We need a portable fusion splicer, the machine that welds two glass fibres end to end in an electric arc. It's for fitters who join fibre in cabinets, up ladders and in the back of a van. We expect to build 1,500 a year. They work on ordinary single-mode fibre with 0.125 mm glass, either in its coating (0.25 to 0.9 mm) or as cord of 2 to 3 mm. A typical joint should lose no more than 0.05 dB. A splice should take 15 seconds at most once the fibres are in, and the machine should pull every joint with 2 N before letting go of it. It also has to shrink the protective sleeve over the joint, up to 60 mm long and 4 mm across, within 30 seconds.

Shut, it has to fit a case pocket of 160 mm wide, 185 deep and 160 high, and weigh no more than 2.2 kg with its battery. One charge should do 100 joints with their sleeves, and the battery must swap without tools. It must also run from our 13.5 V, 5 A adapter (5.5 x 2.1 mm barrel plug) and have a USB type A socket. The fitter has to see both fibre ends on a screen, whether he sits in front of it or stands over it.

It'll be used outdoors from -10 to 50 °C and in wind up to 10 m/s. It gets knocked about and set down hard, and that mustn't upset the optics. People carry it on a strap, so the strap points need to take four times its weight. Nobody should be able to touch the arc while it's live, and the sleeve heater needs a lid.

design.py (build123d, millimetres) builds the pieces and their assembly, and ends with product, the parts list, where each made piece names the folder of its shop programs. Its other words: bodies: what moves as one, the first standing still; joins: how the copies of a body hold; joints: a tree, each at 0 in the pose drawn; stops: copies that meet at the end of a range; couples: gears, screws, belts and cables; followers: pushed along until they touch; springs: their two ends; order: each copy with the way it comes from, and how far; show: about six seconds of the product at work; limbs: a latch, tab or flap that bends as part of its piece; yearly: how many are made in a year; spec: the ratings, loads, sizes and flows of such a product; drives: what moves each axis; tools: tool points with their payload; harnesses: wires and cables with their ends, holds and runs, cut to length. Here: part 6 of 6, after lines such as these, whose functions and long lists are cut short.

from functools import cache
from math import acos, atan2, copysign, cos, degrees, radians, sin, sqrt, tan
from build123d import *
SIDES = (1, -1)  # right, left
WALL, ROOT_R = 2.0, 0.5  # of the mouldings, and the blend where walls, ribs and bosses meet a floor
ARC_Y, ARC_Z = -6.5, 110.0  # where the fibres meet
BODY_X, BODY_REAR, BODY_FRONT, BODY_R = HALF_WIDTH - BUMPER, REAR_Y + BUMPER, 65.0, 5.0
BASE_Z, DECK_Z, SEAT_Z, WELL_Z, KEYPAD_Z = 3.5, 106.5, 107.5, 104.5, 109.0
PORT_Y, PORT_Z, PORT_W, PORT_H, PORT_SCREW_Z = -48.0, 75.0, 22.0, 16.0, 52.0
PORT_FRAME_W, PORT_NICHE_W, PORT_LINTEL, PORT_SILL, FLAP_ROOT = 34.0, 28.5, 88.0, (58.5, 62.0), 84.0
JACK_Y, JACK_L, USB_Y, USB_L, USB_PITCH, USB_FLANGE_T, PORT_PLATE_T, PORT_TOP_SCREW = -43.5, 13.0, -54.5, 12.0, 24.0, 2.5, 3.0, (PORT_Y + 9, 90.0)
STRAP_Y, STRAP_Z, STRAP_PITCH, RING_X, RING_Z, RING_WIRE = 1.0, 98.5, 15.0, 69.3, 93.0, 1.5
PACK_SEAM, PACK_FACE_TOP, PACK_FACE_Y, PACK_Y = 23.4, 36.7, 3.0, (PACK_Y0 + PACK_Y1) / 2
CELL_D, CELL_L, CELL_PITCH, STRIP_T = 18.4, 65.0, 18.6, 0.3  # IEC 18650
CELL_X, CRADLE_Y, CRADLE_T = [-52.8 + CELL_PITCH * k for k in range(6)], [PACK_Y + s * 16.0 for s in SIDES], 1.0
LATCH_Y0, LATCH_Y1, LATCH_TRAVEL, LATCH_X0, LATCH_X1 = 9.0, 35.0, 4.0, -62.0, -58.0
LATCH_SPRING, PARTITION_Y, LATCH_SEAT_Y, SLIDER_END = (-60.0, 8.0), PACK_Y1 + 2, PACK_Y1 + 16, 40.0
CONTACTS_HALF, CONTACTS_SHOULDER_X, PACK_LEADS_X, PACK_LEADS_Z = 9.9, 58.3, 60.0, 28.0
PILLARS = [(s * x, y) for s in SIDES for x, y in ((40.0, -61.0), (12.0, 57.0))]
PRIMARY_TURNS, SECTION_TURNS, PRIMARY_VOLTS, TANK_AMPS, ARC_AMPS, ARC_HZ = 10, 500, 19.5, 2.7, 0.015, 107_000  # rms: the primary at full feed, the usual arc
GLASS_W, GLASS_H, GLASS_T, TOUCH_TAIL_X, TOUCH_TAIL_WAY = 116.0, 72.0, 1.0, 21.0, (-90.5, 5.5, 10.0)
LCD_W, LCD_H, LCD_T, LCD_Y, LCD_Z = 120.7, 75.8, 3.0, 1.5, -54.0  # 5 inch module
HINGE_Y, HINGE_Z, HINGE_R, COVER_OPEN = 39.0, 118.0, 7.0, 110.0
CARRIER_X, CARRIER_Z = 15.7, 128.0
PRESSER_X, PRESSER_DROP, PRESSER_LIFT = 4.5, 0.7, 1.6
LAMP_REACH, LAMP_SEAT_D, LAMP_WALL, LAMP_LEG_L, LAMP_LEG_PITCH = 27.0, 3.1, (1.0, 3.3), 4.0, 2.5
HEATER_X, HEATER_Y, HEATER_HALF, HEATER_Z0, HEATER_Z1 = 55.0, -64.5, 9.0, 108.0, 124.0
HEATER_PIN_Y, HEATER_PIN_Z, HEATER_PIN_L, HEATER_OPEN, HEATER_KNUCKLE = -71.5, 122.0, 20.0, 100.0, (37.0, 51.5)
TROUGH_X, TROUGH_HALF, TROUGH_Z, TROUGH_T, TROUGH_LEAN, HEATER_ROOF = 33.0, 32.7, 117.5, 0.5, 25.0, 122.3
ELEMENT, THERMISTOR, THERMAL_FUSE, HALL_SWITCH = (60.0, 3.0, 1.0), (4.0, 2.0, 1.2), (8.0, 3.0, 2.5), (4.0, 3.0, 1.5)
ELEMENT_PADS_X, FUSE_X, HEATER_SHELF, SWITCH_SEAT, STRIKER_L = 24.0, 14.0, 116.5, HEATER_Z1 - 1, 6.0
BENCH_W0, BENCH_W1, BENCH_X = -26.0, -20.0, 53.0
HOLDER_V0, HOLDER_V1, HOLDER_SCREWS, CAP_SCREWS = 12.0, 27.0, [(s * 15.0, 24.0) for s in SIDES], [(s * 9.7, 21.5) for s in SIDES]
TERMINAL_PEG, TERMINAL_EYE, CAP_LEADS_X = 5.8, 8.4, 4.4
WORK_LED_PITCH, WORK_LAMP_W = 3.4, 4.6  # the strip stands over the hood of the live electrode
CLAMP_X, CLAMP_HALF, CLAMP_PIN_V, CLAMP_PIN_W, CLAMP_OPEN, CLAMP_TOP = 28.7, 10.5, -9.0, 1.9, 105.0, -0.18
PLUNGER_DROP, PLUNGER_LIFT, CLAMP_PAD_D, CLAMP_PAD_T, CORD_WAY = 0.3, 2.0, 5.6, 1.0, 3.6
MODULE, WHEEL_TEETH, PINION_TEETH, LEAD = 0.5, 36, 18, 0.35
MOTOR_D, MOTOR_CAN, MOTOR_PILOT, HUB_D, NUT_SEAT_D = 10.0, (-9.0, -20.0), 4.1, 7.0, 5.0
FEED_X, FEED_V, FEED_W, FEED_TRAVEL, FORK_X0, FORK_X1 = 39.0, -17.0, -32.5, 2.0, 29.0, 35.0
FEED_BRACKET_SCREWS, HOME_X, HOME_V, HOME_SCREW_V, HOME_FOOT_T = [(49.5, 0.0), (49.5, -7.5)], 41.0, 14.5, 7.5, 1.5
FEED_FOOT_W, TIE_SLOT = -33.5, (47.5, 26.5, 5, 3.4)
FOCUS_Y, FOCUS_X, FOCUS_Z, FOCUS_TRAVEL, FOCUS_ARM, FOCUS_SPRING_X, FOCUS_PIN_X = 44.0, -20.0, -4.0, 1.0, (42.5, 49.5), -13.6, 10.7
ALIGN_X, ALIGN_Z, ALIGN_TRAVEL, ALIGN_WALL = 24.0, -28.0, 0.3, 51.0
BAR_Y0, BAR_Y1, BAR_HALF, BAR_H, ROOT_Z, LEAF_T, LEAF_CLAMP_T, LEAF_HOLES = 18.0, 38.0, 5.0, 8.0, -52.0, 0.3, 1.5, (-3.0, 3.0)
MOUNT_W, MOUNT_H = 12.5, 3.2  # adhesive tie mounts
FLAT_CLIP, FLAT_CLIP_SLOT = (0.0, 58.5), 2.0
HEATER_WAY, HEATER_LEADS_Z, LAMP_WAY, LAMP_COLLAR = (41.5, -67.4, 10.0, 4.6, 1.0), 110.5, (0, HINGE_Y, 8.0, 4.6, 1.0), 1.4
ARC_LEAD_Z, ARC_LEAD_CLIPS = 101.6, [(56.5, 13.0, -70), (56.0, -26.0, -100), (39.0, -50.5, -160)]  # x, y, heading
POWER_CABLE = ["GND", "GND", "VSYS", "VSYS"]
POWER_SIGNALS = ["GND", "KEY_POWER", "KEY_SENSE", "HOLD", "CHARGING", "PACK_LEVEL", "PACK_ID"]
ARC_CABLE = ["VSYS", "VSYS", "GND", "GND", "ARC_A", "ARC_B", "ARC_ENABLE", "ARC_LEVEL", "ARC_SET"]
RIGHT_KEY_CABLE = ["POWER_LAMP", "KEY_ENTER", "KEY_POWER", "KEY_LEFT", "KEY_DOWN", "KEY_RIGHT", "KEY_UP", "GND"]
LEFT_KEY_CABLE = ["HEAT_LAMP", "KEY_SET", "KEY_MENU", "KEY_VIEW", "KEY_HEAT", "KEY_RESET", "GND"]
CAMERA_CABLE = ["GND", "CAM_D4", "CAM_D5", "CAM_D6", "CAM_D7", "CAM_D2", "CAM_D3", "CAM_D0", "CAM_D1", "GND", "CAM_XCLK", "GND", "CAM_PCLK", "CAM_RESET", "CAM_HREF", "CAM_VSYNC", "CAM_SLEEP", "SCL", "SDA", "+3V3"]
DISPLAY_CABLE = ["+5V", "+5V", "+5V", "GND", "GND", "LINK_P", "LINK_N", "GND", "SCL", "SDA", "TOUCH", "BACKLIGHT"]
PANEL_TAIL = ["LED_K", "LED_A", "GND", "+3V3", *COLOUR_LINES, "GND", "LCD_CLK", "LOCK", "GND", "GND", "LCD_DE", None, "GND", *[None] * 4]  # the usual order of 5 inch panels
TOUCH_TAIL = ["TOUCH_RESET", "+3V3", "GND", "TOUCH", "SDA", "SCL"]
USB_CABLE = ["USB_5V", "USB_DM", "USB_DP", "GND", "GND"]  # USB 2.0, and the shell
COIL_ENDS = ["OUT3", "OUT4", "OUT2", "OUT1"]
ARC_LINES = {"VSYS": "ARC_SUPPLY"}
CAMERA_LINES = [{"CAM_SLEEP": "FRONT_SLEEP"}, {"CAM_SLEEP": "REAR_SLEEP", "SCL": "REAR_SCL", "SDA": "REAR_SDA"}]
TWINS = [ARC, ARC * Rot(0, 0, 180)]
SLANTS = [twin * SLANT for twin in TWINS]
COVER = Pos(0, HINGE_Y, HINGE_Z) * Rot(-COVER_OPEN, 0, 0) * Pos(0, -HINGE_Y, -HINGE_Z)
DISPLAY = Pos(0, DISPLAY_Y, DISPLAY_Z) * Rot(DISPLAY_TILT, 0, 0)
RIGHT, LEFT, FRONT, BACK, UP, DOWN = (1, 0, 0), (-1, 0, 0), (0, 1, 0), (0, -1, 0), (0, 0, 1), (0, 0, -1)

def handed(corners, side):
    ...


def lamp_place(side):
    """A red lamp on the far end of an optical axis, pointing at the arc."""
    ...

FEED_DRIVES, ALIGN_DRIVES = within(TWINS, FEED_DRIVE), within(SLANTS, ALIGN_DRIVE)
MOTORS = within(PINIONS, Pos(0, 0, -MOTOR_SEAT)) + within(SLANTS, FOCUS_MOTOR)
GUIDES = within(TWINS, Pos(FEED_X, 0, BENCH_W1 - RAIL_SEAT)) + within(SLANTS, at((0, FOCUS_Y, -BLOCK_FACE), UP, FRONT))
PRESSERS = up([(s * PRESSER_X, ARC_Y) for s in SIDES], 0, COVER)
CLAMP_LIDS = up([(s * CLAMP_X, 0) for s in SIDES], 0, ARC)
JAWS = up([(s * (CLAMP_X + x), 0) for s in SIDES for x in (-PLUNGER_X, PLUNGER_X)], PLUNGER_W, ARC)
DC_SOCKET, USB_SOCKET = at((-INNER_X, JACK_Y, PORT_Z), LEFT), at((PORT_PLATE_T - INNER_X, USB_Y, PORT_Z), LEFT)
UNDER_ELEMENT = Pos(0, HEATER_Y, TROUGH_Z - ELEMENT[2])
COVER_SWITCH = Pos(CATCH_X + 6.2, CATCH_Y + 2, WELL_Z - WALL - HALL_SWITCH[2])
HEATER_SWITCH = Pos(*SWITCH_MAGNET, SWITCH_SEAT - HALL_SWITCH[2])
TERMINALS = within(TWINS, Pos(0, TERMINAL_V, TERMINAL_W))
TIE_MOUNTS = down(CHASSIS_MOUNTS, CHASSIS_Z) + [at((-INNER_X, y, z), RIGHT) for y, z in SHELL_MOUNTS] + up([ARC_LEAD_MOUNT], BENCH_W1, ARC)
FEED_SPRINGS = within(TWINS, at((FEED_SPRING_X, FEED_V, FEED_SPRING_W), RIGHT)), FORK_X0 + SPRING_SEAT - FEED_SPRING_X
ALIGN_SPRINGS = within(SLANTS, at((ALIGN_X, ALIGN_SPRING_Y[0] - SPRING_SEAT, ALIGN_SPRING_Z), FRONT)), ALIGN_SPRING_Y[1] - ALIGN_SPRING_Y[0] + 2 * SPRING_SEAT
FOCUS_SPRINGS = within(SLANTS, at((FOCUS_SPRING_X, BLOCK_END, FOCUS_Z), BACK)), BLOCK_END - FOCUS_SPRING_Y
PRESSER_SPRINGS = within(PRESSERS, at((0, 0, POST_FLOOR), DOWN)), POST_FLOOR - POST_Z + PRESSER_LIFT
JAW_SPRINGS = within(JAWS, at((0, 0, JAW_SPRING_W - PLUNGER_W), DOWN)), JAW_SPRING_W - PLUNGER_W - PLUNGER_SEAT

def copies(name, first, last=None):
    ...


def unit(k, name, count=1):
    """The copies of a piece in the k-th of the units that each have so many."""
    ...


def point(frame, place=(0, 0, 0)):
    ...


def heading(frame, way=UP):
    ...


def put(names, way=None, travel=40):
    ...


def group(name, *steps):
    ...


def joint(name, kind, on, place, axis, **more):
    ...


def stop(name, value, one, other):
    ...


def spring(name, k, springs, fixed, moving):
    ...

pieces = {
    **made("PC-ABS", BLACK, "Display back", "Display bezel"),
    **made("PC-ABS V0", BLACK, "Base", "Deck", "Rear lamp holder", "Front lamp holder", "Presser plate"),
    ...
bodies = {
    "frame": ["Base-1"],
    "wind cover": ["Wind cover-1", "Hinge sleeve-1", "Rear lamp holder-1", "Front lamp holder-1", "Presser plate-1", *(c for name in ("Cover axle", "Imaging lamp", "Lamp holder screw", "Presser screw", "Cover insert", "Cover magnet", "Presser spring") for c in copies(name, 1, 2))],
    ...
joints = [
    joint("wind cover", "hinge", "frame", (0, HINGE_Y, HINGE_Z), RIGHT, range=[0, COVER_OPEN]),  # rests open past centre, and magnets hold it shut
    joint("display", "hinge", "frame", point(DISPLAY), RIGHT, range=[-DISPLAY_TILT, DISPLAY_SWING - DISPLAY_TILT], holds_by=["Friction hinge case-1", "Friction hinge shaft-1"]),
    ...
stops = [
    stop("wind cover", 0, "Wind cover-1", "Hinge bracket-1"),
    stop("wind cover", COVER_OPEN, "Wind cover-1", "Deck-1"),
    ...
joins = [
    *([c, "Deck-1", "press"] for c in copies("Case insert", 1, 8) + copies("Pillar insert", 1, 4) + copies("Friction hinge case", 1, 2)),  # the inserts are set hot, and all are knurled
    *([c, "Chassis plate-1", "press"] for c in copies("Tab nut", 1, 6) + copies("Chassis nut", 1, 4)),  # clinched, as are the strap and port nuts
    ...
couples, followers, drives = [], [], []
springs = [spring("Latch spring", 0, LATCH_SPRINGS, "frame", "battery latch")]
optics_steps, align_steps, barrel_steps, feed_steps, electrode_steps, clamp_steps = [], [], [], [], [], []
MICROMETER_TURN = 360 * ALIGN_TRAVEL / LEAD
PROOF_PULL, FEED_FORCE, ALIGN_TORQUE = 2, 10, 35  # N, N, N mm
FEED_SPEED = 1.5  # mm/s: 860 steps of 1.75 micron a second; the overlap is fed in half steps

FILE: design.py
for k, (hand, camera, twin, slant) in enumerate(zip(("right", "left"), ("front", "rear"), TWINS, SLANTS)):
    n, clamp_base = k + 1, f"{hand.title()} clamp base-1"
    feed, align, focus, lid, presser = f"{hand} feed", f"{hand} alignment", f"{camera} focus", f"{hand} clamp lid", f"{hand} presser"
    outward, inward = heading(twin, RIGHT), heading(twin, LEFT)
    away, toward, above, below = (heading(slant, way) for way in (FRONT, BACK, UP, DOWN))
    feed_motor, align_motor, focus_motor = ([f"{name}-{m}", f"{name} shaft-{m}"] for name, m in (("Feed motor", n), ("Motor", n), ("Motor", n + 2)))
    leaves, leaf_clamps, leaf_screws, leaf_pins = unit(k, "Flexure leaf", 2), unit(k, "Leaf clamp", 4), unit(k, "Leaf screw", 8), unit(k, "Leaf pin", 3)
    outer_rings, inner_rings = unit(k, "Bearing outer ring", 2), unit(k, "Bearing inner ring", 2)
    stand_dowels, jaws = unit(k, "Stand dowel", 2), {f"{hand} {kind} jaw": 2 * k + j for j, kind in enumerate(("fibre", "cord"), 1)}
    flexure = [*(f"{name}-{n}" for name in ("Alignment frame", "Spindle nut", "Flexure bar", "Alignment spring", "Anvil", "Micrometer", "Micrometer clip")), *stand_dowels, *leaves, *leaf_clamps, *leaf_screws, *leaf_pins]

    bodies |= {
        feed: [f"Feed stage-{n}", f"Guide block-{n}", f"Feed arm-{n}", f"Feed nut-{n}", clamp_base, f"Clamp pin-{n}", *unit(k, "Stage screw", 4), *unit(k, "Stage dowel", 2), *unit(k, "Feed arm screw", 2), *unit(k, "Clamp screw", 2), *unit(k, "Base magnet", 2)],
        f"{feed} screw": [f"Feed screw-{n}", f"Wheel-{n}", f"Hub screw-{n}", *inner_rings],
        f"{feed} motor": [feed_motor[1], f"Pinion-{n}", f"Hub screw-{n + 4}"],
        align: [f"Micrometer-{n}", f"Micrometer clip-{n}", f"Wheel-{n + 2}", f"Hub screw-{n + 2}"],
        f"{align} motor": [align_motor[1], f"Pinion-{n + 2}", f"Hub screw-{n + 6}"],
        f"{hand} groove": [f"Groove stand-{n}", f"Groove block-{n}", f"Flexure bar-{n}", f"Stand screw-{n}", f"Anvil-{n}", leaf_pins[0], *stand_dowels, *leaf_clamps[:2], *leaf_screws[:4]],
        focus: [f"Focus carriage-{n}", f"Guide block-{n + 2}", f"Spindle nut-{n + 2}", f"Microscope barrel-{n}", f"Lens-{n}", f"Barrel screw-{n}", f"Camera board-{n}", *unit(k, "Camera screw", 2), *unit(k, "Carriage screw", 4)],
        f"{focus} screw": [f"Focus screw-{n}", focus_motor[1], f"Hub screw-{n + 8}"],
        lid: [f"Clamp lid-{n}", *unit(k, "Lid magnet", 2), *unit(k, "Jaw pin", 2), *unit(k, "Jaw spring", 2)],
        **{jaw: [f"Clamp jaw-{m}", f"Clamp pad-{m}"] for jaw, m in jaws.items()},
        presser: [f"Presser stem-{n}", f"Presser pad-{n}", f"Presser clip-{n}"],
        f"{hand} strap ring": [f"Strap ring-{n}"],
    }
    joints += [
        joint(feed, "slide", "frame", point(GUIDES[k]), inward, range=[-FEED_TRAVEL, FEED_TRAVEL]),
        joint(f"{feed} screw", "hinge", "frame", point(FEED_DRIVES[k]), outward),  # without its end float
        joint(f"{feed} motor", "hinge", "frame", point(MOTORS[k]), outward),
        joint(align, "screw", "frame", point(ALIGN_DRIVES[k]), toward, pitch=LEAD, range=[-MICROMETER_TURN, MICROMETER_TURN]),
        joint(f"{align} motor", "hinge", "frame", point(MOTORS[k + 2]), toward),
        joint(f"{hand} groove", "slide", "frame", point(slant, (ALIGN_X, -ALIGN_Z, ALIGN_Z)), toward, range=[-ALIGN_TRAVEL, ALIGN_TRAVEL]),  # no slideway: it swings on two leaves
        joint(focus, "slide", "frame", point(GUIDES[k + 2]), toward, range=[-FOCUS_TRAVEL, FOCUS_TRAVEL]),
        joint(f"{focus} screw", "hinge", "frame", point(MOTORS[k + 4]), away),
        joint(lid, "hinge", feed, point(CLAMP_LIDS[k], (0, CLAMP_PIN_V, CLAMP_PIN_W)), RIGHT, range=[0, CLAMP_OPEN]),
        *(joint(jaw, "slide", lid, point(JAWS[m - 1]), UP, range=[-PLUNGER_DROP, PLUNGER_LIFT]) for jaw, m in jaws.items()),
        joint(presser, "slide", "wind cover", point(PRESSERS[k], (0, 0, CARRIER_Z)), heading(COVER), range=[0, PRESSER_LIFT]),
        joint(f"{hand} strap ring", "hinge", "frame", (SIDES[k] * RING_X, STRAP_Y, RING_Z), FRONT, slack=True),
    ]
    stops += [
        *(stop(feed, s * FEED_TRAVEL, f"Feed arm-{n}", "Bench-1") for s in SIDES),
        *(stop(focus, s * FOCUS_TRAVEL, f"Focus carriage-{n}", f"Focus stop pin-{n}") for s in SIDES),
        *(stop(lid, angle, f"Clamp lid-{n}", clamp_base) for angle in (0, CLAMP_OPEN)),
        *(stop(jaw, end, f"Clamp jaw-{m}", other) for jaw, m in jaws.items() for end, other in ((-PLUNGER_DROP, f"Jaw pin-{m}"), (PLUNGER_LIFT, f"Clamp lid-{n}"))),
        stop(align, MICROMETER_TURN, f"Wheel-{n + 2}", f"Spindle nut-{n}"),
        stop(align, -MICROMETER_TURN, f"Micrometer clip-{n}", f"Spindle nut-{n}"),
        stop(presser, 0, f"Presser clip-{n}", "Presser plate-1"),
        stop(presser, PRESSER_LIFT, f"Presser stem-{n}", "Presser plate-1"),
    ]
    couples += [
        {"follows": f"{feed} screw", "drive": feed, "ratio": 360 / LEAD, "between": [f"Feed screw-{n}", f"Feed nut-{n}"]},
        {"follows": f"{feed} motor", "drive": f"{feed} screw", "ratio": -WHEEL_TEETH / PINION_TEETH, "between": [f"Pinion-{n}", f"Wheel-{n}"]},
        {"follows": f"{align} motor", "drive": align, "ratio": -WHEEL_TEETH / PINION_TEETH, "between": [f"Pinion-{n + 2}", f"Wheel-{n + 2}"]},
        {"follows": f"{focus} screw", "drive": focus, "ratio": 360 / LEAD, "between": [f"Focus screw-{n}", f"Spindle nut-{n + 2}"]},
    ]
    followers += [
        {"joint": f"{hand} groove", "between": [f"Anvil-{n}", f"Micrometer-{n}"], "toward": -1},
        {"joint": presser, "between": [f"Presser pad-{n}", f"Groove block-{n}"], "toward": -1},
        *({"joint": jaw, "between": [f"Clamp pad-{m}", clamp_base], "toward": -1} for jaw, m in jaws.items()),
    ]
    drives += [  # the feeds home on their switches; alignment and focus keep their counts in flash and take their zero from the fibre's image, never from a stop
        {"joint": feed, "by": feed_motor, "rated": FEED_FORCE, "peak": 12, "speed": FEED_SPEED, "brake": False},
        {"joint": align, "by": align_motor, "rated": ALIGN_TORQUE / 1000, "peak": ALIGN_TORQUE / 1000, "speed": 200, "brake": False},
        {"joint": focus, "by": focus_motor, "rated": 10, "peak": 20, "speed": 0.4, "brake": False},
    ]
    springs += [
        spring("Feed spring", k, FEED_SPRINGS, "frame", feed),
        spring("Alignment spring", k, ALIGN_SPRINGS, "frame", f"{hand} groove"),
        spring("Focus spring", k, FOCUS_SPRINGS, "frame", focus),
        spring("Presser spring", k, PRESSER_SPRINGS, "wind cover", presser),
        *(spring("Jaw spring", m - 1, JAW_SPRINGS, lid, jaw) for jaw, m in jaws.items()),
        *({"copy": leaf, "from": ["frame", point(slant, (ALIGN_X, y, ROOT_Z))], "to": [f"{hand} groove", point(slant, (ALIGN_X, y, ALIGN_Z))]} for leaf, y in zip(leaves, (BAR_Y0, BAR_Y1))),
    ]
    joins += [
        [f"Spindle nut-{n}", f"Alignment frame-{n}", "press"],
        [f"Spindle nut-{n + 2}", f"Focus carriage-{n}", "press"],
        *([c, "Optics block-1", "press"] for c in [f"Focus stop pin-{n}", f"Block dowel-{n}", *unit(k, "Frame dowel", 2)]),
        [f"Bracket dowel-{n}", f"Focus bracket-{n}", "press"],
        *([c, f"Flexure bar-{n}", "press"] for c in [*stand_dowels, leaf_pins[0], f"Anvil-{n}"]),
        *([c, f"Alignment frame-{n}", "press"] for c in leaf_pins[1:]),
        *([c, f"Feed stage-{n}", "press"] for c in unit(k, "Stage dowel", 2)),
        *([c, f"Feed bracket-{n}", "press"] for c in [*outer_rings, *unit(k, "Feed dowel", 2)]),
        [f"Groove block-{n}", f"Groove stand-{n}", "glue"],
        [f"Lens-{n}", f"Microscope barrel-{n}", "glue"],
        [f"Electrode collar-{n}", f"Electrode-{n}", "crimp"],  # drawn without its indents
        *([c, f"Electrode cap-{n}", "glue"] for c in [f"Work lamp-{n}", f"Electrode pad-{n}", *unit(k, "Cap sleeve", 2)]),
        [f"Clamp pin-{n}", clamp_base, "press"],
        *([c, clamp_base, "glue"] for c in unit(k, "Base magnet", 2)),
        *([c, f"Clamp lid-{n}", "glue"] for c in [*unit(k, "Jaw pin", 2), *unit(k, "Lid magnet", 2)]),
        *([f"Clamp pad-{m}", f"Clamp jaw-{m}", "glue"] for m in jaws.values()),
        [f"Presser pad-{n}", f"Presser stem-{n}", "glue"],
        [f"Cover magnet-{n}", "Wind cover-1", "glue"],
        [f"Cover insert-{n}", "Wind cover-1", "press"],  # set hot
        [f"Hinge bush-{n}", "Hinge bracket-1", "press"],
        [f"Heater striker-{n}", "Heater housing-1", "glue"],
        [f"Heater clamp-{n}", "Heater lid-1", "glue"],
        [f"Heater clamp-{n + 2}", "Heater housing-1", "glue"],
        *([c, f"Electrode holder-{n}", "press"] for c in unit(k, "Holder insert", 2)),  # set hot
    ]

    optics_steps += [
        put(f"Block dowel-{n}", UP), put(unit(k, "Frame dowel", 2), outward),
        put([f"Guide rail-{n + 2}", f"Guide block-{n + 2}"], above),
        put([*unit(k + 2, "Rail screw", 2), f"Focus stop pin-{n}"], above),
        group(f"{camera} carriage", put(f"Focus carriage-{n}"), put(f"Spindle nut-{n + 2}", away)),
        put(f"@{camera} carriage", above),
        put(unit(k, "Carriage screw", 4), above),
        put(f"Focus spring-{n}", away),
        group(f"{focus} drive", put(f"Focus bracket-{n}"), put(f"Bracket dowel-{n}", toward), put(focus_motor, away), put(unit(k + 4, "Motor screw", 2), toward), put(f"Focus screw-{n}", toward), put(f"Hub screw-{n + 8}", below)),
        put(f"@{focus} drive", away),
        put(unit(k, "Focus bracket screw", 2), away),
    ]
    barrel_steps += [
        group(f"{camera} objective", put(f"Microscope barrel-{n}"), put(f"Lens-{n}", toward)),
        put(f"@{camera} objective", toward, 80),
        put(f"Barrel screw-{n}", above),
        put(f"Camera board-{n}", away),
        put(unit(k, "Camera screw", 2), away),
    ]
    align_steps += [
        group(
            f"{hand} flexure",
            put(f"Alignment frame-{n}"), put([f"Spindle nut-{n}", leaf_pins[1]], toward), put(leaf_pins[2], away),
            group(
                f"{hand} bar", put(f"Flexure bar-{n}"), put(stand_dowels, inward), put(leaf_pins[0], toward),
                put(leaves[1], away), put(leaf_clamps[1], away), put(f"Anvil-{n}", away), put(leaf_screws[2:4], away),
            ),
            {"put": [f"@{hand} bar"], "path": [[1.3 * v for v in away], [40 * v for v in outward]]},
            put(leaf_clamps[3], away), put(leaf_screws[6:], away),
            put(leaves[0], toward), put(leaf_clamps[::2], toward), put([*leaf_screws[:2], *leaf_screws[4:6]], toward),
            put(f"Alignment spring-{n}", outward), put(f"Micrometer-{n}", away), put(f"Micrometer clip-{n}", above),
        ),
        put(f"@{hand} flexure", outward, 60),
        {**put(f"Groove stand-{n}", UP, 50), "aside": {c: [3.5 * v for v in outward] for c in flexure}},
        put([*unit(k, "Frame screw", 2), f"Stand screw-{n}"], outward, 60),
        put(f"Groove block-{n}", UP),
        {"put": align_motor, "path": [[10.5 * v for v in toward], [40 * v for v in outward]]},
        put(unit(k + 2, "Motor screw", 2), away),
        put(f"Wheel-{n + 2}", away), put(f"Hub screw-{n + 2}", below),
        put(f"Pinion-{n + 2}", away), put(f"Hub screw-{n + 6}", below),
    ]
    feed_steps += [
        put([f"Guide rail-{n}", f"Guide block-{n}"], UP),
        put([*unit(k, "Rail screw", 2), f"Home switch-{n}"], UP),
        put(f"Home switch screw-{n}", UP),
        group(f"{hand} stage", put(f"Feed stage-{n}"), put(f"Feed arm-{n}", DOWN), put([*unit(k, "Feed arm screw", 2), *unit(k, "Stage dowel", 2)], UP)),
        put(f"@{hand} stage", UP),
        put(unit(k, "Stage screw", 4), UP),
        put(f"Feed spring-{n}", UP),
        group(
            f"{feed} drive",
            put(f"Feed bracket-{n}"), put(unit(k, "Feed dowel", 2), UP), put([outer_rings[0], inner_rings[0]], inward), put([outer_rings[1], inner_rings[1]], outward),
            put(f"Feed screw-{n}", inward), put(f"Feed nut-{n}", inward), put(feed_motor, inward), put(unit(k, "Motor screw", 2), outward),
            put(f"Wheel-{n}", outward), put(f"Hub screw-{n}", DOWN), put(f"Pinion-{n}", outward), put(f"Hub screw-{n + 4}", DOWN),
        ),
        {"put": [f"@{feed} drive"], "path": [[6 * v for v in DOWN], [40 * v for v in outward]]},
        put(unit(k, "Feed bracket screw", 2), DOWN, 60),
    ]
    electrode_steps += [
        group(f"{camera} holder", put(f"Electrode holder-{n}"), put(unit(k, "Holder insert", 2), UP)),
        put(f"@{camera} holder", UP),
        put([*unit(k, "Holder screw", 2), f"Electrode terminal-{n}"], UP),
        group(f"{camera} electrode", put(f"Electrode-{n}"), put(f"Electrode collar-{n}", heading(twin, FRONT))),
        put(f"@{camera} electrode", UP),
        group(f"{camera} cap", put(f"Electrode cap-{n}"), put([f"Electrode pad-{n}", *unit(k, "Cap sleeve", 2)], DOWN), put(f"Work lamp-{n}", heading(twin, BACK))),
        put(f"@{camera} cap", UP),
        put(unit(k, "Electrode cap screw", 2), UP),
    ]
    clamp_steps += [
        group(
            lid, put(f"Clamp lid-{n}"), put([*unit(k, "Jaw spring", 2), *unit(k, "Lid magnet", 2)], DOWN),
            put(unit(k, "Clamp jaw", 2), DOWN), put(unit(k, "Jaw pin", 2), FRONT), put(unit(k, "Clamp pad", 2), DOWN),
        ),
        group(f"{hand} clamp", put(clamp_base), put([*unit(k, "Base magnet", 2), *unit(k, "Clamp screw", 2)], UP), put(f"@{lid}", UP), put(f"Clamp pin-{n}", outward, 50)),
        put(f"@{hand} clamp", UP),  # its screws are tightened now, with the lid swung open
    ]


def from_outside(name, per_side, at_rear=0, way=1, travel=20):
    """Steps for copies that stand on the right, on the left and at the rear."""
    steps = [put(unit(k, name, per_side), (way * s, 0, 0), travel) for k, s in enumerate(SIDES)]
    return steps + [put(copies(name, 2 * per_side + 1, 2 * per_side + at_rear), (0, -way, 0), travel)] * bool(at_rear)


COVER_IN, SCREEN_FRONT, SCREEN_BACK = heading(COVER, DOWN), heading(DISPLAY, FRONT), heading(DISPLAY, BACK)
order = [
    put("Deck-1"),
    *from_outside("Case insert", 2, 4),
    put([*copies("Pillar insert", 1, 4), "Cover switch-1", "Flat cable clip-1", "Right keypad-1", "Left keypad-1"], DOWN), put(copies("Light pipe", 1, 2), DOWN),
    put(["Right key board-1", "Left key board-1"], DOWN),
    put(copies("Key board screw", 1, 6), DOWN),
    group("trough", put("Heater trough-1"), put("Heating element-1", DOWN), put(["Thermistor-1", "Thermal fuse-1"], DOWN)),
    group("heater lid", put("Heater lid-1"), put([*copies("Heater clamp", 1, 2), *copies("Heater magnet", 1, 3)], DOWN)),
    group("heater top", put("Heater housing-1"), put("Heater switch-1", DOWN), put([*copies("Heater striker", 1, 2), *copies("Heater clamp", 3, 4)], UP), put("@heater lid", UP), *from_outside("Heater pin", 1, travel=30)),
    put("Heater base-1", UP), put(copies("Element spring", 1, 2), UP), put("@trough", UP), put("@heater top", UP), put(copies("Heater screw", 1, 2), DOWN),
    group(
        "transformer", put("Bobbin-1"), put(copies("Bobbin pin", 1, 5), UP), *({"put": [c], "in_place": "wound"} for c in ["Primary winding-1", "Secondary winding-1"]),
        *from_outside("Ferrite core", 1), put("Potting cup-1", DOWN), {"put": ["Potting-1"], "in_place": "poured"},
    ),
    group("arc supply", put("Arc board-1"), put("@transformer", DOWN)),
    put("@arc supply", DOWN), put(copies("Arc board screw", 1, 4), DOWN),
    group("mechanism", put("Optics block-1"), *optics_steps, put("Bench-1", UP), put(copies("Block screw", 1, 2), UP), *barrel_steps, *align_steps, *feed_steps, put("Tie mount-5", UP), *electrode_steps),
    put("@mechanism", DOWN, 60), put(copies("Bench spacer", 1, 4), UP), put(copies("Bench screw", 1, 4), UP, 60), *clamp_steps,
    group(
        "pressers", put("Presser plate-1"), put(copies("Presser spring", 1, 2), COVER_IN), put(copies("Presser stem", 1, 2), COVER_IN),
        put(copies("Presser clip", 1, 2), heading(COVER, BACK)), put(copies("Presser pad", 1, 2), COVER_IN),
    ),
    group("front lamp", put("Front lamp holder-1"), put("Imaging lamp-1", heading(COVER * lamp_place(1), DOWN))),
    group("rear lamp", put("Rear lamp holder-1"), put("Imaging lamp-2", heading(COVER * lamp_place(-1), DOWN))),
    group(
        "cover", put("Wind cover-1"), put([*copies("Cover insert", 1, 2), *copies("Cover magnet", 1, 2)], COVER_IN),
        put("@front lamp", COVER_IN), put("@pressers", COVER_IN), put(copies("Presser screw", 1, 2), COVER_IN),
        put("@rear lamp", COVER_IN), put(copies("Lamp holder screw", 1, 2), COVER_IN),
    ),
    group("hinge", put("Hinge bracket-1"), *from_outside("Hinge bush", 1, way=-1, travel=8), put("@cover", UP), put("Hinge sleeve-1", COVER_IN), *from_outside("Cover axle", 1)),
    put("@hinge", UP), put(copies("Hinge screw", 1, 2), DOWN, 12),
    group("display back", put("Display back-1"), put(copies("Display insert", 1, 2), SCREEN_FRONT), put(["Display board-1", *copies("Display arm", 1, 2)], SCREEN_FRONT), put(copies("Display board screw", 1, 2), SCREEN_FRONT)),
    group("display", put("Display bezel-1"), put("Touch glass-1", SCREEN_FRONT), put("LCD-1", SCREEN_BACK), put(copies("LCD pad", 1, 2), SCREEN_BACK), put("@display back", SCREEN_BACK), put(copies("Display screw", 1, 8), SCREEN_BACK)),
    put("@display", FRONT),
    *(put([f"Friction hinge case-{k + 1}", f"Friction hinge shaft-{k + 1}"], (s, 0, 0)) for k, s in enumerate(SIDES)),
    put(copies("Pillar", 1, 4), DOWN, 70), put("Control board-1", DOWN), put(copies("Control board screw", 1, 4), DOWN),
    group("ports", put("Port plate-1"), put(["Port nut-1", "USB socket-1"], RIGHT), put(copies("USB screw", 1, 2), RIGHT), put("DC socket-1", LEFT), put("Socket nut-1", RIGHT)),
    group("rear shell", put("Rear shell-1"), *from_outside("Strap nut", 2, way=-1), put(copies("Tie mount", 3, 4), RIGHT), put("@ports", RIGHT), put("Port plate screw-1", LEFT)),
    put("@rear shell", DOWN, 100), put("Front shell-1", DOWN, 100), put("Upper bumper-1", BACK, 170),
    *from_outside("Upper spacer", 2, 4), *from_outside("Ear spacer", 1), put("Port spacer-1", LEFT),
    *from_outside("Upper case screw", 2, 4), *from_outside("Ear screw", 1), put(["Port frame screw-1", "Port flap-1"], LEFT),
    *from_outside("Strap lug", 1), *from_outside("Strap screw", 2), {"put": copies("Strap ring", 1, 2), "in_place": "opened"},
    group("chassis", put("Chassis plate-1"), put(copies("Chassis nut", 1, 4), UP), *from_outside("Tab nut", 2, 2, way=-1, travel=6), put([*copies("Grommet", 1, 2), *copies("Tie mount", 1, 2)], DOWN)),
    group(
        "base", put("Base-1"), put(["Power board-1", "Battery contacts-1", "Latch spring-1", "Eject spring-1"], UP), put(copies("Power board screw", 1, 4), UP),
        put("Latch slider-1", UP), put("Latch button-1", LEFT),
    ),
    put("@chassis", DOWN, 50), put("@base", DOWN, 50), put(copies("Bottom screw", 1, 4), DOWN), put("Lower bumper-1", DOWN, 60),
    *from_outside("Lower spacer", 2, 2), *from_outside("Lower case screw", 2, 2),
    group("cells", put("Bridge strip-1"), *(put(c, BACK, 70) for c in copies("Cell", 1, 4)), put(["Bridge strip-2", "End strip-2"], BACK), *(put(c, FRONT, 70) for c in copies("Cell", 5, 6)), put("End strip-1", FRONT)),
    group("battery", put("Battery tray-1"), put("@cells", UP), put("Protection board-1", UP), put("Battery lid-1", UP)),
    {**put("@battery", LEFT, 135), "aside": {c: [0, -LATCH_TRAVEL, 0] for c in bodies["battery latch"]}},
]

# ---------------------------------------------------------------- Wiring


def socket(board, ref, **more):
    return {"board": board, "ref": ref, **more}


def control(ref, **more):
    return socket("Control board-1", ref, **more)


def wire_end(copy, by, frame, place, out, row=None, **more):
    return {"on": copy, "by": by, "at": point(frame, place), "out": heading(frame, out), **({"row": heading(frame, row)} if row else {}), **more}


def hold(place, along, frame=Location(), **how):
    return {"at": point(frame, place), "along": heading(frame, along), **how}


def mount_tie(n, bundle, **more):
    return hold((0, 0, MOUNT_H + bundle / 2), RIGHT, TIE_MOUNTS[n - 1], tie=f"Tie mount-{n}", **more)


def pillar_tie(n, aside, z, **more):
    x, y = PILLARS[n - 1]
    return hold((x, y + aside, z), DOWN, tie=f"Pillar-{n}", **more)


def points(frame, *places):
    return [point(frame, place) for place in places]


def colour_code(nets):
    """Black for ground, red for the supplies, other colours in turn for the signals."""
    signals = iter(["brown", "orange", "yellow", "green", "blue", "violet", "grey"])
    return ["black" if net == "GND" else "red" if net.startswith(("VSYS", "+3V3", "DC_IN")) else next(signals) for net in nets]


def wires(one, other, size, nets, amps, colours=None, first=1):
    """From pin 1 on at one end, and from pin first on at the other."""
    return [[net, f"{one}.{k + 1}", f"{other}.{k + first}", f"{size} {colour}", amps] for k, (net, colour) in enumerate(zip(nets, colours or colour_code(nets)))]


def flat_cable(one, other, nets, amps, crossed=False):
    cores = [[net, str(k + 1), str(len(nets) - k if crossed else k + 1), "white", amps] for k, net in enumerate(nets) if net]
    return [{"kind": f"FFC {len(nets)}-way 0.5 pitch", "from": one, "to": other, "cores": cores}]


def renamed(nets, names):
    return [f"{net}>{names[net]}" if net in names else net for net in nets]


def harness(name, after, ends, *runs, **more):
    return {"name": name, "after": after, "ends": ends, "runs": list(runs), **more}


# Supplies: the adapter (13.5 V 5 A) and the pack (11.1 V 5.2 Ah) each reach the power board through a 6.3 A fuse. The power link
# takes the switched supply (5 A) to the control board, where one converter makes 5 V (5 A, 3.9 A drawn at most) and another 3.3 V from it. It serves:
#   J11 to J16  six motors, each from its own chopping driver, 5 V 0.25 A
#   J6, J7      the heater, 2.7 A from a transistor and through the thermal fuse; its thermistor and lid switch
#   J8, J9      the arc board, 1.3 A through a 2 A fuse, whose oscillator strikes at 4.1 kV and then holds a set 5 to 20 mA; the cover switch that enables it
#   J3 to J5    both cameras, 3.3 V 60 mA; the display board, 5 V 0.4 A, and through it panel and touch glass
#   J17 to J20  both key boards and both home switches, 3.3 V
#   J21 to J23  the imaging lamps, 8 mA each, and the work lamps, 60 mA each
#   J10         the USB socket, 5 V limited to 0.5 A
harnesses = []
BOARD_IN = "Control board screw-4"  # the sides are still open at this step
FLAGGED = "a flag on the lead with its socket's number"

# Battery: each strip's lead runs along the wall and round the last cell to the protection board
PACK = Pos(0, PACK_Y, PACK_SEAM)
CELL_LEADS = [  # strip, its last cell, side, level, wire, amps, free length
    ("End strip-2", 1, -1, -1, "AWG22 PTFE black", 5, 102),
    ("Bridge strip-1", 3, 1, 1, "AWG28 blue", 0.01, 65),
    ("Bridge strip-2", 5, -1, 1, "AWG28 yellow", 0.01, 28),
    ("End strip-1", 5, 1, -1, "AWG22 PTFE red", 5, 28),
]
for k, (strip, last, side, level, size, amps, length) in enumerate(CELL_LEADS):
    lane = CELL_L / 2 + 0.65
    way = [(CELL_X[last] - 2, lane, 7.3), (46, lane, 7.3), (48.5, 30.5, 7), (49.5, 26, 5)]
    harnesses.append(harness(
        f"Cell lead {k + 1}", "Protection board-1",
        {"strip": wire_end(strip, "solder", PACK, (CELL_X[last] - CELL_PITCH / 2, side * lane, level * 3.5), (2, 0, level)), "pad": socket("Protection board-1", f"J{k + 2}")},
        ["strip", length, *points(PACK, *((x, side * y, level * z) for x, y, z in way)), "pad"],
        wires=[[f"CELL_{k}", "strip.1", "pad.1", size, amps]],
    ))

# Supply and ports; the loops over the power board let it be plugged in before the base goes on
harnesses += [
    harness(
        "Battery leads", "Power board screw-4",
        {
            "contacts": wire_end("Battery contacts-1", "lead", Pos(0, PACK_Y), (PACK_LEADS_X, CONTACTS_HALF + 2, PACK_LEADS_Z), FRONT, row=UP),
            "power": socket("Power board-1", "J2"), "signals": socket("Power board-1", "J5"),
        },
        ["contacts", 25, "notch", 30, (60, 15, 25), (58, 21.5, 19), "power"],
        ["notch", 70, (58, 17, 29), (48, 23, 28), (20, 23, 28), "signals"],
        holds={"notch": hold((PACK_LEADS_X, PARTITION_Y - 0.9, PACK_LEADS_Z), FRONT, by="Base-1")},
        wires=[
            ["GND", "contacts.1", "power.2", "AWG20 PTFE black", 5], ["PACK", "contacts.4", "power.1", "AWG20 PTFE red", 5],
            *wires("signals", "contacts", "AWG28", ["PACK_NTC", "PACK_ID"], 0.01, first=2),
        ],
    ),
    harness(
        "Adapter leads", "Port plate screw-1",
        {"jack": wire_end("DC socket-1", "solder", DC_SOCKET, (0, 0, -JACK_L), DOWN, row=BACK, pitch=3.5), "power": socket("Power board-1", "J1")},
        ["jack", 40, (-44.5, -38, 72), (-49, -32, 63), (-56, -27, 58.5), "rear", 39, "front"],
        ["front", 55, (-56, 30, 55), (-51.5, 37.5, 44), (-50.5, 38.5, 35), (-46, 38.5, 30), "chassis"],
        ["chassis", 125, (-10, 54, 29), (20, 48, 30), (50, 45, 28), (57.5, 44.5, 22), "power"],
        holds={"rear": mount_tie(3, 3.5), "front": mount_tie(4, 3.5), "chassis": mount_tie(2, 3.5, after="@chassis")},
        wires=wires("jack", "power", "AWG20", ["DC_IN", "GND"], 5),
    ),
    harness(
        "Power link", "@chassis",
        {"power": control("J1", after=BOARD_IN), "signals": control("J2", after=BOARD_IN), "supply": socket("Power board-1", "J3"), "sense": socket("Power board-1", "J4")},
        ["power", 36, (44.5, 35, 63), (51, 37.5, 55), "fork"],
        ["signals", 30, (44, 45, 55), (50, 40.5, 50), "fork"],
        ["fork", 27, (50.5, 38.5, 34), (45, 38.5, 28.5), "tie"],
        ["tie", 100, (14, 39, 26), (8, 34, 25), (14, 29.5, 25), (45, 31, 26), (57.5, 32.5, 23), "supply"],
        ["tie", 75, (15, 43, 25), (-8, 47, 25), (-4, 55, 26), "sense"],
        holds={"fork": hold((51, 38.5, 43), DOWN), "tie": mount_tie(1, 4.5)},
        wires=wires("power", "supply", "AWG22", POWER_CABLE, 2.6) + wires("signals", "sense", "AWG28", POWER_SIGNALS, 0.01),
    ),
    harness(
        "USB lead", BOARD_IN,
        {"port": wire_end("USB socket-1", "lead", USB_SOCKET, (0, 0, -USB_L), DOWN, row=BACK), "board": control("J10")},
        {"via": ["port", 40, (-41.5, -53, 70), "board"], "cover": "twisted"},
        wires=wires("port", "board", "AWG28", USB_CABLE, 0.5, ["red", "white", "green", "black", "grey"]),
    ),
]

# Motors, in the order of their copies: free length and way
MOTOR_LEADS = {
    "RIGHT_FEED": [60, (37, -46, 73), (39, -40, 67), (42, -18, 60)],
    "LEFT_FEED": [40, (-37, 33, 73), (-41, 26, 58)],
    "RIGHT_ALIGN": [30, (48, -1, 62), (47.5, 1.5, 52)],
    "LEFT_ALIGN": [35, (-48, -7, 63), (-44.5, 3, 55)],
    "FRONT_FOCUS": [30, (-33, 43, 55), (-40, 38, 54)],
    "REAR_FOCUS": [50, (28.5, -55, 54), (27.5, -46, 57), (37, -32, 56)],
}
MOTOR_COPIES = copies("Feed motor", 1, 2) + copies("Motor", 1, 4)
for k, (name, run) in enumerate(MOTOR_LEADS.items()):
    harnesses.append(harness(
        f"{name.replace('_', ' ').capitalize()} motor lead", BOARD_IN,
        {"motor": wire_end(MOTOR_COPIES[k], "lead", MOTORS[k], (0, -MOTOR_D / 2, sum(MOTOR_CAN) / 2), BACK, row=UP), "board": control(f"J{11 + k}", keyed=FLAGGED)},
        ["motor", *run, "board"],
        wires=wires("motor", "board", "AWG28", [f"{name}_{end}" for end in COIL_ENDS], 0.25, ["red", "blue", "yellow", "white"]),
    ))

# Home switches, keys, cameras and work lamps
for k, (hand, end, keys, home_length, lamp_length) in enumerate((("Right", "Front", RIGHT_KEY_CABLE, 65, 75), ("Left", "Rear", LEFT_KEY_CABLE, 55, 60))):
    n, side, twin = k + 1, SIDES[k], TWINS[k]
    harnesses += [
        harness(
            f"{hand} home lead", BOARD_IN,
            {"switch": wire_end(f"Home switch-{n}", "lead", twin, (HOME_X + 2.5, HOME_V, BENCH_W1 + 1.2), RIGHT, row=FRONT), "board": control(f"J{19 + k}", keyed=FLAGGED)},
            ["switch", 27, *points(twin, (52, 18, -18.5), (54, 26, -18.5)), "tie", home_length, *points(twin, (40, 32.5, -21), (38, 36, -35)), "board"],
            holds={"tie": hold((TIE_SLOT[0], TIE_SLOT[1] + 3.1, BENCH_W1 + 0.85), LEFT, twin, tie="Bench-1")},
            wires=wires("switch", "board", "AWG28", ["+3V3", f"{hand.upper()}_HOME", "GND"], 0.02),
        ),
        harness(
            f"{hand} key cable", BOARD_IN, {"keys": socket(f"{hand} key board-1", "J1"), "board": control(f"J{17 + k}")},
            ["keys", 55, (side * 40, 55, 70), "board"],
            wires=wires("keys", "board", "AWG28", keys, 0.01),
        ),
        harness(
            f"{end} camera cable", BOARD_IN, {"camera": socket(f"Camera board-{n}", "J1", after=f"Camera screw-{2 * n}"), "board": control(f"J{3 + k}")},
            ["camera", 50, *points(twin, (0, 58, -34.5), (0, 61.5, -40), (0, 55, -56), (0, 50.5, -68)), "board"],
            cables=flat_cable("camera", "board", renamed(CAMERA_CABLE, CAMERA_LINES[k]), 0.06, crossed=True),
        ),
        harness(
            f"{end} work lamp lead", f"Work lamp-{n}",
            {"lamp": wire_end(f"Work lamp-{n}", "lead", twin, (-side * CAP_LEADS_X, HOLDER_V0, WORK_LAMP_W - 0.9), FRONT, row=UP), "board": control(f"J{22 + k}", keyed=FLAGGED, after=BOARD_IN)},
            ["lamp", 35, *points(twin, *handed([(CAP_LEADS_X, 22, 3.4), (CAP_LEADS_X, 26.5, 1.8), (6.3, 29, -0.5), (9.2, 28.3, -6)], -side)), "tape"],
            ["tape", lamp_length, *points(twin, *handed([(9.5, 32.5, -19), (13, 36, -30)], -side)), "board"],
            holds={"tape": hold((-side * 9.2, HOLDER_V1 + 0.75, -12), DOWN, twin, by="tape", on=f"Electrode holder-{n}", after=f"@{end.lower()} cap")},
            wires=wires("lamp", "board", "AWG30 PTFE", [f"WORK_ANODE_{n}", "WORK_RETURN"], 0.06, ["black", "black"]),
        ),
    ]

# Arc: both leads are soldered to their terminals, and the front one tied down, on the workbench. With the mechanism in, it is pressed into
# three clips from the open side, far from the camera cables, and both are pushed onto the tabs on the arc board's open underside.
ARC_CLIPS = {f"clip{n}": hold((0, 0, 0), RIGHT, Pos(x, y, ARC_LEAD_Z) * Rot(0, 0, turn), by="Deck-1", after="Bench screw-4") for n, (x, y, turn) in enumerate(ARC_LEAD_CLIPS, 1)}
ELECTRODE_LEADS = [
    (
        "Front", "ELECTRODE_A", {"tie": mount_tie(5, 1.4), **ARC_CLIPS},
        [35, (2, 22.5, 100), (13, 22.5, 96), "tie", 35, (38, 18, 99), (51, 17.5, 101), "clip1", 41, (57, 5, 101), (57, -15, 101), "clip2", 33, (52, -42, 101), "clip3", 40, (33, -54, 98), (27, -53, 89)],
    ),
    ("Rear", "ELECTRODE_B", {}, [46, (2, -35.5, 101), (12, -36.5, 99), (20, -37, 94)]),
]
for k, (end, net, holds, run) in enumerate(ELECTRODE_LEADS):
    harnesses.append(harness(
        f"{end} electrode lead", f"Electrode terminal-{k + 1}",
        {"eye": wire_end(f"Electrode terminal-{k + 1}", "solder", TERMINALS[k], (0, TERMINAL_EYE, 0), DOWN), "pad": socket("Arc board-1", f"J{2 + k}", by="flag 2.8", after="Bench screw-4")},
        ["eye", *run, "pad"],
        holds=holds,
        wires=[[net, "eye.1", "pad.1", "AWG24 silicone 6 kV white", ARC_AMPS]],
    ))
harnesses.append(harness(
    "Arc cable", BOARD_IN, {"arc": socket("Arc board-1", "J1"), "board": control("J8", keyed=FLAGGED)},
    ["arc", 58, (-38, -48, 79), (-26, -58, 64), "board"],
    wires=wires("arc", "board", "AWG28", renamed(ARC_CABLE, ARC_LINES), 0.6),
))

# Heater: its sensors and the cover switch share the way down the pillar
HALL_LEADS, FUSE_LEADS = (0, -HALL_SWITCH[1] / 2, 0.7), {s: (FUSE_X + s * THERMAL_FUSE[0] / 2, 0, -THERMAL_FUSE[2] / 2) for s in SIDES}

harnesses += [
    harness(
        "Fuse link", "Thermal fuse-1",
        {"fuse": wire_end("Thermal fuse-1", "lead", UNDER_ELEMENT, FUSE_LEADS[-1], LEFT), "element": wire_end("Heating element-1", "weld", UNDER_ELEMENT, (-ELEMENT_PADS_X, 0, 0), DOWN)},
        ["fuse", 38, *points(UNDER_ELEMENT, (0, 3, -3), (-19, 1, -4)), "element"],
        wires=[["HEATER_FUSED", "fuse.1", "element.1", "AWG22 PTFE red", 2.7]],
    ),
    harness(
        "Heater harness", BOARD_IN,
        {
            "fuse": wire_end("Thermal fuse-1", "lead", UNDER_ELEMENT, FUSE_LEADS[1], RIGHT),
            "element": wire_end("Heating element-1", "lead", UNDER_ELEMENT, (ELEMENT_PADS_X, 0, 0), DOWN),
            "thermistor": wire_end("Thermistor-1", "lead", UNDER_ELEMENT, (0, 0, -THERMISTOR[2]), DOWN, row=FRONT),
            "lid": wire_end("Heater switch-1", "lead", HEATER_SWITCH, (0, 0, 0), DOWN, row=RIGHT),
            "cover": wire_end("Cover switch-1", "lead", COVER_SWITCH, HALL_LEADS, BACK, row=RIGHT),
            "power": control("J6"), "sensors": control("J7"), "interlock": control("J9", keyed=FLAGGED),
        },
        ["fuse", 17, *points(UNDER_ELEMENT, (24, 1.5, -4.5)), "notch"],
        ["element", 13, "notch"],
        ["thermistor", 38, *points(UNDER_ELEMENT, (6, -1, -6.5), (24, -1, -6.5)), "notch"],
        ["notch", 30, (39.5, -66.8, 109.5), (40.5, -67.4, 104), "upper", 24, (45, -61, 80), "lower", 23, "power"],
        ["lid", 40, (42.3, -59.5, 113.5), (42.5, -66, 110.5), (43.5, -67.4, 105), "upper"],
        ["cover", 45, (37, -37, 99), (39, -50, 86), "lower", 34, (42, -47, 59), "interlock"],
        ["lower", 27, "sensors"],
        holds={"notch": hold((TROUGH_X, HEATER_Y, HEATER_LEADS_Z), RIGHT, by="Heater base-1", after="@trough"), "upper": pillar_tie(1, -4.2, 89), "lower": pillar_tie(1, 4.4, 71)},
        wires=[
            ["VSYS", "fuse.1", "power.2", "AWG22 PTFE red", 2.7], ["HEATER_RETURN", "element.1", "power.1", "AWG22 PTFE black", 2.7],
            *wires("thermistor", "sensors", "AWG30 PTFE", ["HEATER_NTC", "GND"], 0.01, ["white", "white"]),
            *wires("lid", "sensors", "AWG30 PTFE", ["+3V3", "HEATER_OPEN", "GND"], 0.01, first=3),
            *wires("cover", "interlock", "AWG30 PTFE", ["+3V3", "COVER_OPEN", "GND"], 0.01),
        ],
    ),
]

# Wind cover and display: the lamps' leads wrap round the hinge sleeve, the display's cable bends at the pivot
IMAGING_LAMPS = {end: wire_end(f"Imaging lamp-{k + 1}", "solder", COVER * lamp_place(SIDES[k]), (0, 0, -LAMP_LEG_L), DOWN, row=RIGHT, pitch=LAMP_LEG_PITCH) for k, end in enumerate(("front", "rear"))}
TAIL_FOLD = [(2.5, -95), (-3.9, -95), (-3.9, -66), (-1.4, -66), (-1.4, -72), (1.1, -72)]  # slack for plugging in before the display is shut
harnesses += [
    harness(
        "Imaging lamp leads", "Imaging lamp-1", {**IMAGING_LAMPS, "board": control("J21", keyed=FLAGGED, after=BOARD_IN)},
        ["front", 21, *points(COVER, (0, 20, 133.5), (0, 26, 129)), "ribs"],
        ["rear", 50, *points(COVER, (3, -30.5, 134.5), (6, -26, 136), (0, -16, 133), (0, ARC_Y, 132)), "tape", 37, *points(COVER, (4.5, 15, 132.5), (2.5, 24, 130.5)), "ribs"],
        ["ribs", 66, (0, 37, 130), (0, 33, 125), (0, 32.3, 116), (0, 38.5, 110), (0, 39, 100), (4, 42, 92), (11, 52, 90), "tie", 40, "board"],
        holds={
            "tape": hold((0, 1.5, CARRIER_Z + WALL + 2.2), FRONT, COVER, by="tape", on="Front lamp holder-1"),
            "ribs": hold((0, 27.2, 120), DOWN, COVER, by="Front lamp holder-1"), "tie": pillar_tie(2, -3.6, 82, after=BOARD_IN),
        },
        wires=[wire for k, end in enumerate(IMAGING_LAMPS) for wire in wires(end, "board", "AWG30 flex", [f"{end.upper()}_ANODE", f"{end.upper()}_RETURN"], 0.01, ["black", "black"], 2 * k + 1)],
    ),
    harness(
        "Display cable", "Display board screw-2", {"display": socket("Display board-1", "J1"), "board": control("J5", after=BOARD_IN)},
        ["display", 38, (0, 76, 95), (0, 72.5, 101.5), "clip", 85, (0, 51, 99), (0, 59, 85), (0, 60.5, 70), (0, 60, 44), "board"],
        holds={"clip": hold((*FLAT_CLIP, DECK_Z - WALL - FLAT_CLIP_SLOT), BACK, by="Flat cable clip-1", row=RIGHT, after="@display")},
        cables=flat_cable("display", "board", DISPLAY_CABLE, 0.15, crossed=True),
    ),
    harness(
        "Panel tail", "LCD-1",
        {"panel": wire_end("LCD-1", "lead", DISPLAY, (0, LCD_Y + 1, LCD_Z - LCD_H / 2), DOWN, row=LEFT), "board": socket("Display board-1", "J2")},
        {"via": ["panel", 68, *points(DISPLAY, *((0, y, z) for y, z in TAIL_FOLD)), "board"], "dressed": True},
        cables=flat_cable("panel", "board", PANEL_TAIL, 0.1),
    ),
    harness(
        "Touch tail", "LCD-1",
        {"glass": wire_end("Touch glass-1", "lead", DISPLAY, (TOUCH_TAIL_X, 5.2, -88.5), DOWN, row=LEFT), "board": socket("Display board-1", "J3")},
        ["glass", 60, *points(DISPLAY * Pos(TOUCH_TAIL_X, 0), (0, 5, -93), (0, 2, -96), (0, -1.5, -92)), "board"],
        cables=flat_cable("glass", "board", TOUCH_TAIL, 0.01),
    ),
]

product = {
    "name": "Optical fibre fusion splicer",
    "yearly": 1500,
    "pieces": pieces,
    "bodies": bodies,
    "joins": joins,
    "joints": joints,
    "stops": stops,
    "couples": couples,
    "followers": followers,
    "springs": springs,
    "drives": drives,
    "limbs": [{"name": "port flap", "of": "Port flap-1", "box": [[-70, PORT_Y - 15, 59], [-60, PORT_Y + 15, FLAP_ROOT]], "at": [-BODY_X - 0.5, PORT_Y, FLAP_ROOT], "axis": list(FRONT), "range": [0, 90]}],
    "tools": [{"on": f"{hand} clamp base-1", "at": point(place), "payload_kg": 0.02} for hand, place in zip(("Right", "Left"), CLAMP_LIDS)],
    "order": order,
    "harnesses": harnesses,
    "show": [
        {"move": {"display": 45, "right clamp lid": CLAMP_OPEN, "left clamp lid": CLAMP_OPEN, "right feed": -1.5, "left feed": -1.5}, "seconds": 1},
        {"move": {"right clamp lid": 0, "left clamp lid": 0}, "seconds": 0.6},
        {"move": {"wind cover": COVER_OPEN}, "seconds": 0.9},
        {"move": {"right feed": 0.6, "left feed": 0.6, "front focus": 0.3, "rear focus": -0.3, "right alignment": 120, "left alignment": -120}, "seconds": 1.4},
        {"light": True, "seconds": 0.4},
        {"move": {"wind cover": 0}, "seconds": 0.9},
        {"move": {"right clamp lid": CLAMP_OPEN, "left clamp lid": CLAMP_OPEN, "heater lid": HEATER_OPEN}, "seconds": 0.8},
        {"move": {"heater lid": 0, "right feed": 0, "left feed": 0, "front focus": 0, "rear focus": 0, "right alignment": 0, "left alignment": 0}, "seconds": 0.8},
    ],
    "spec": {
        "size": [143, 182, 202], "grams": 1910, "volts": 13.5, "watts": 47, "hot": {"Heating element-1": 200},
        "mates": [["USB socket-1", "USB-A"], ["DC socket-1", "barrel 5.5 x 2.1"]],
        # The feeds pull the 2 N of the proof test; the grooves move under pressers of up to 0.2 N.
        "work": [
            *({"drive": f"{hand} feed", "by": "motor", "out": f"{hand} feed", "travel": 2 * FEED_TRAVEL, "newtons": PROOF_PULL, "rated": FEED_FORCE} for hand in ("right", "left")),
            *({"drive": f"{hand} alignment", "by": "motor", "out": f"{hand} groove", "travel": 2 * ALIGN_TRAVEL, "newtons": 0.2, "rated": ALIGN_TORQUE} for hand in ("right", "left")),
        ],
        # A hand on the display and the cover at their stops, and four times the weight on the strap.
        "loads": [
            {"joint": "display", "newtons": 20}, {"joint": "wind cover", "newtons": 20},
            *({"on": c, "newtons": 40, "way": list(UP)} for c in copies("Strap lug", 1, 2)),
        ],
    },
}
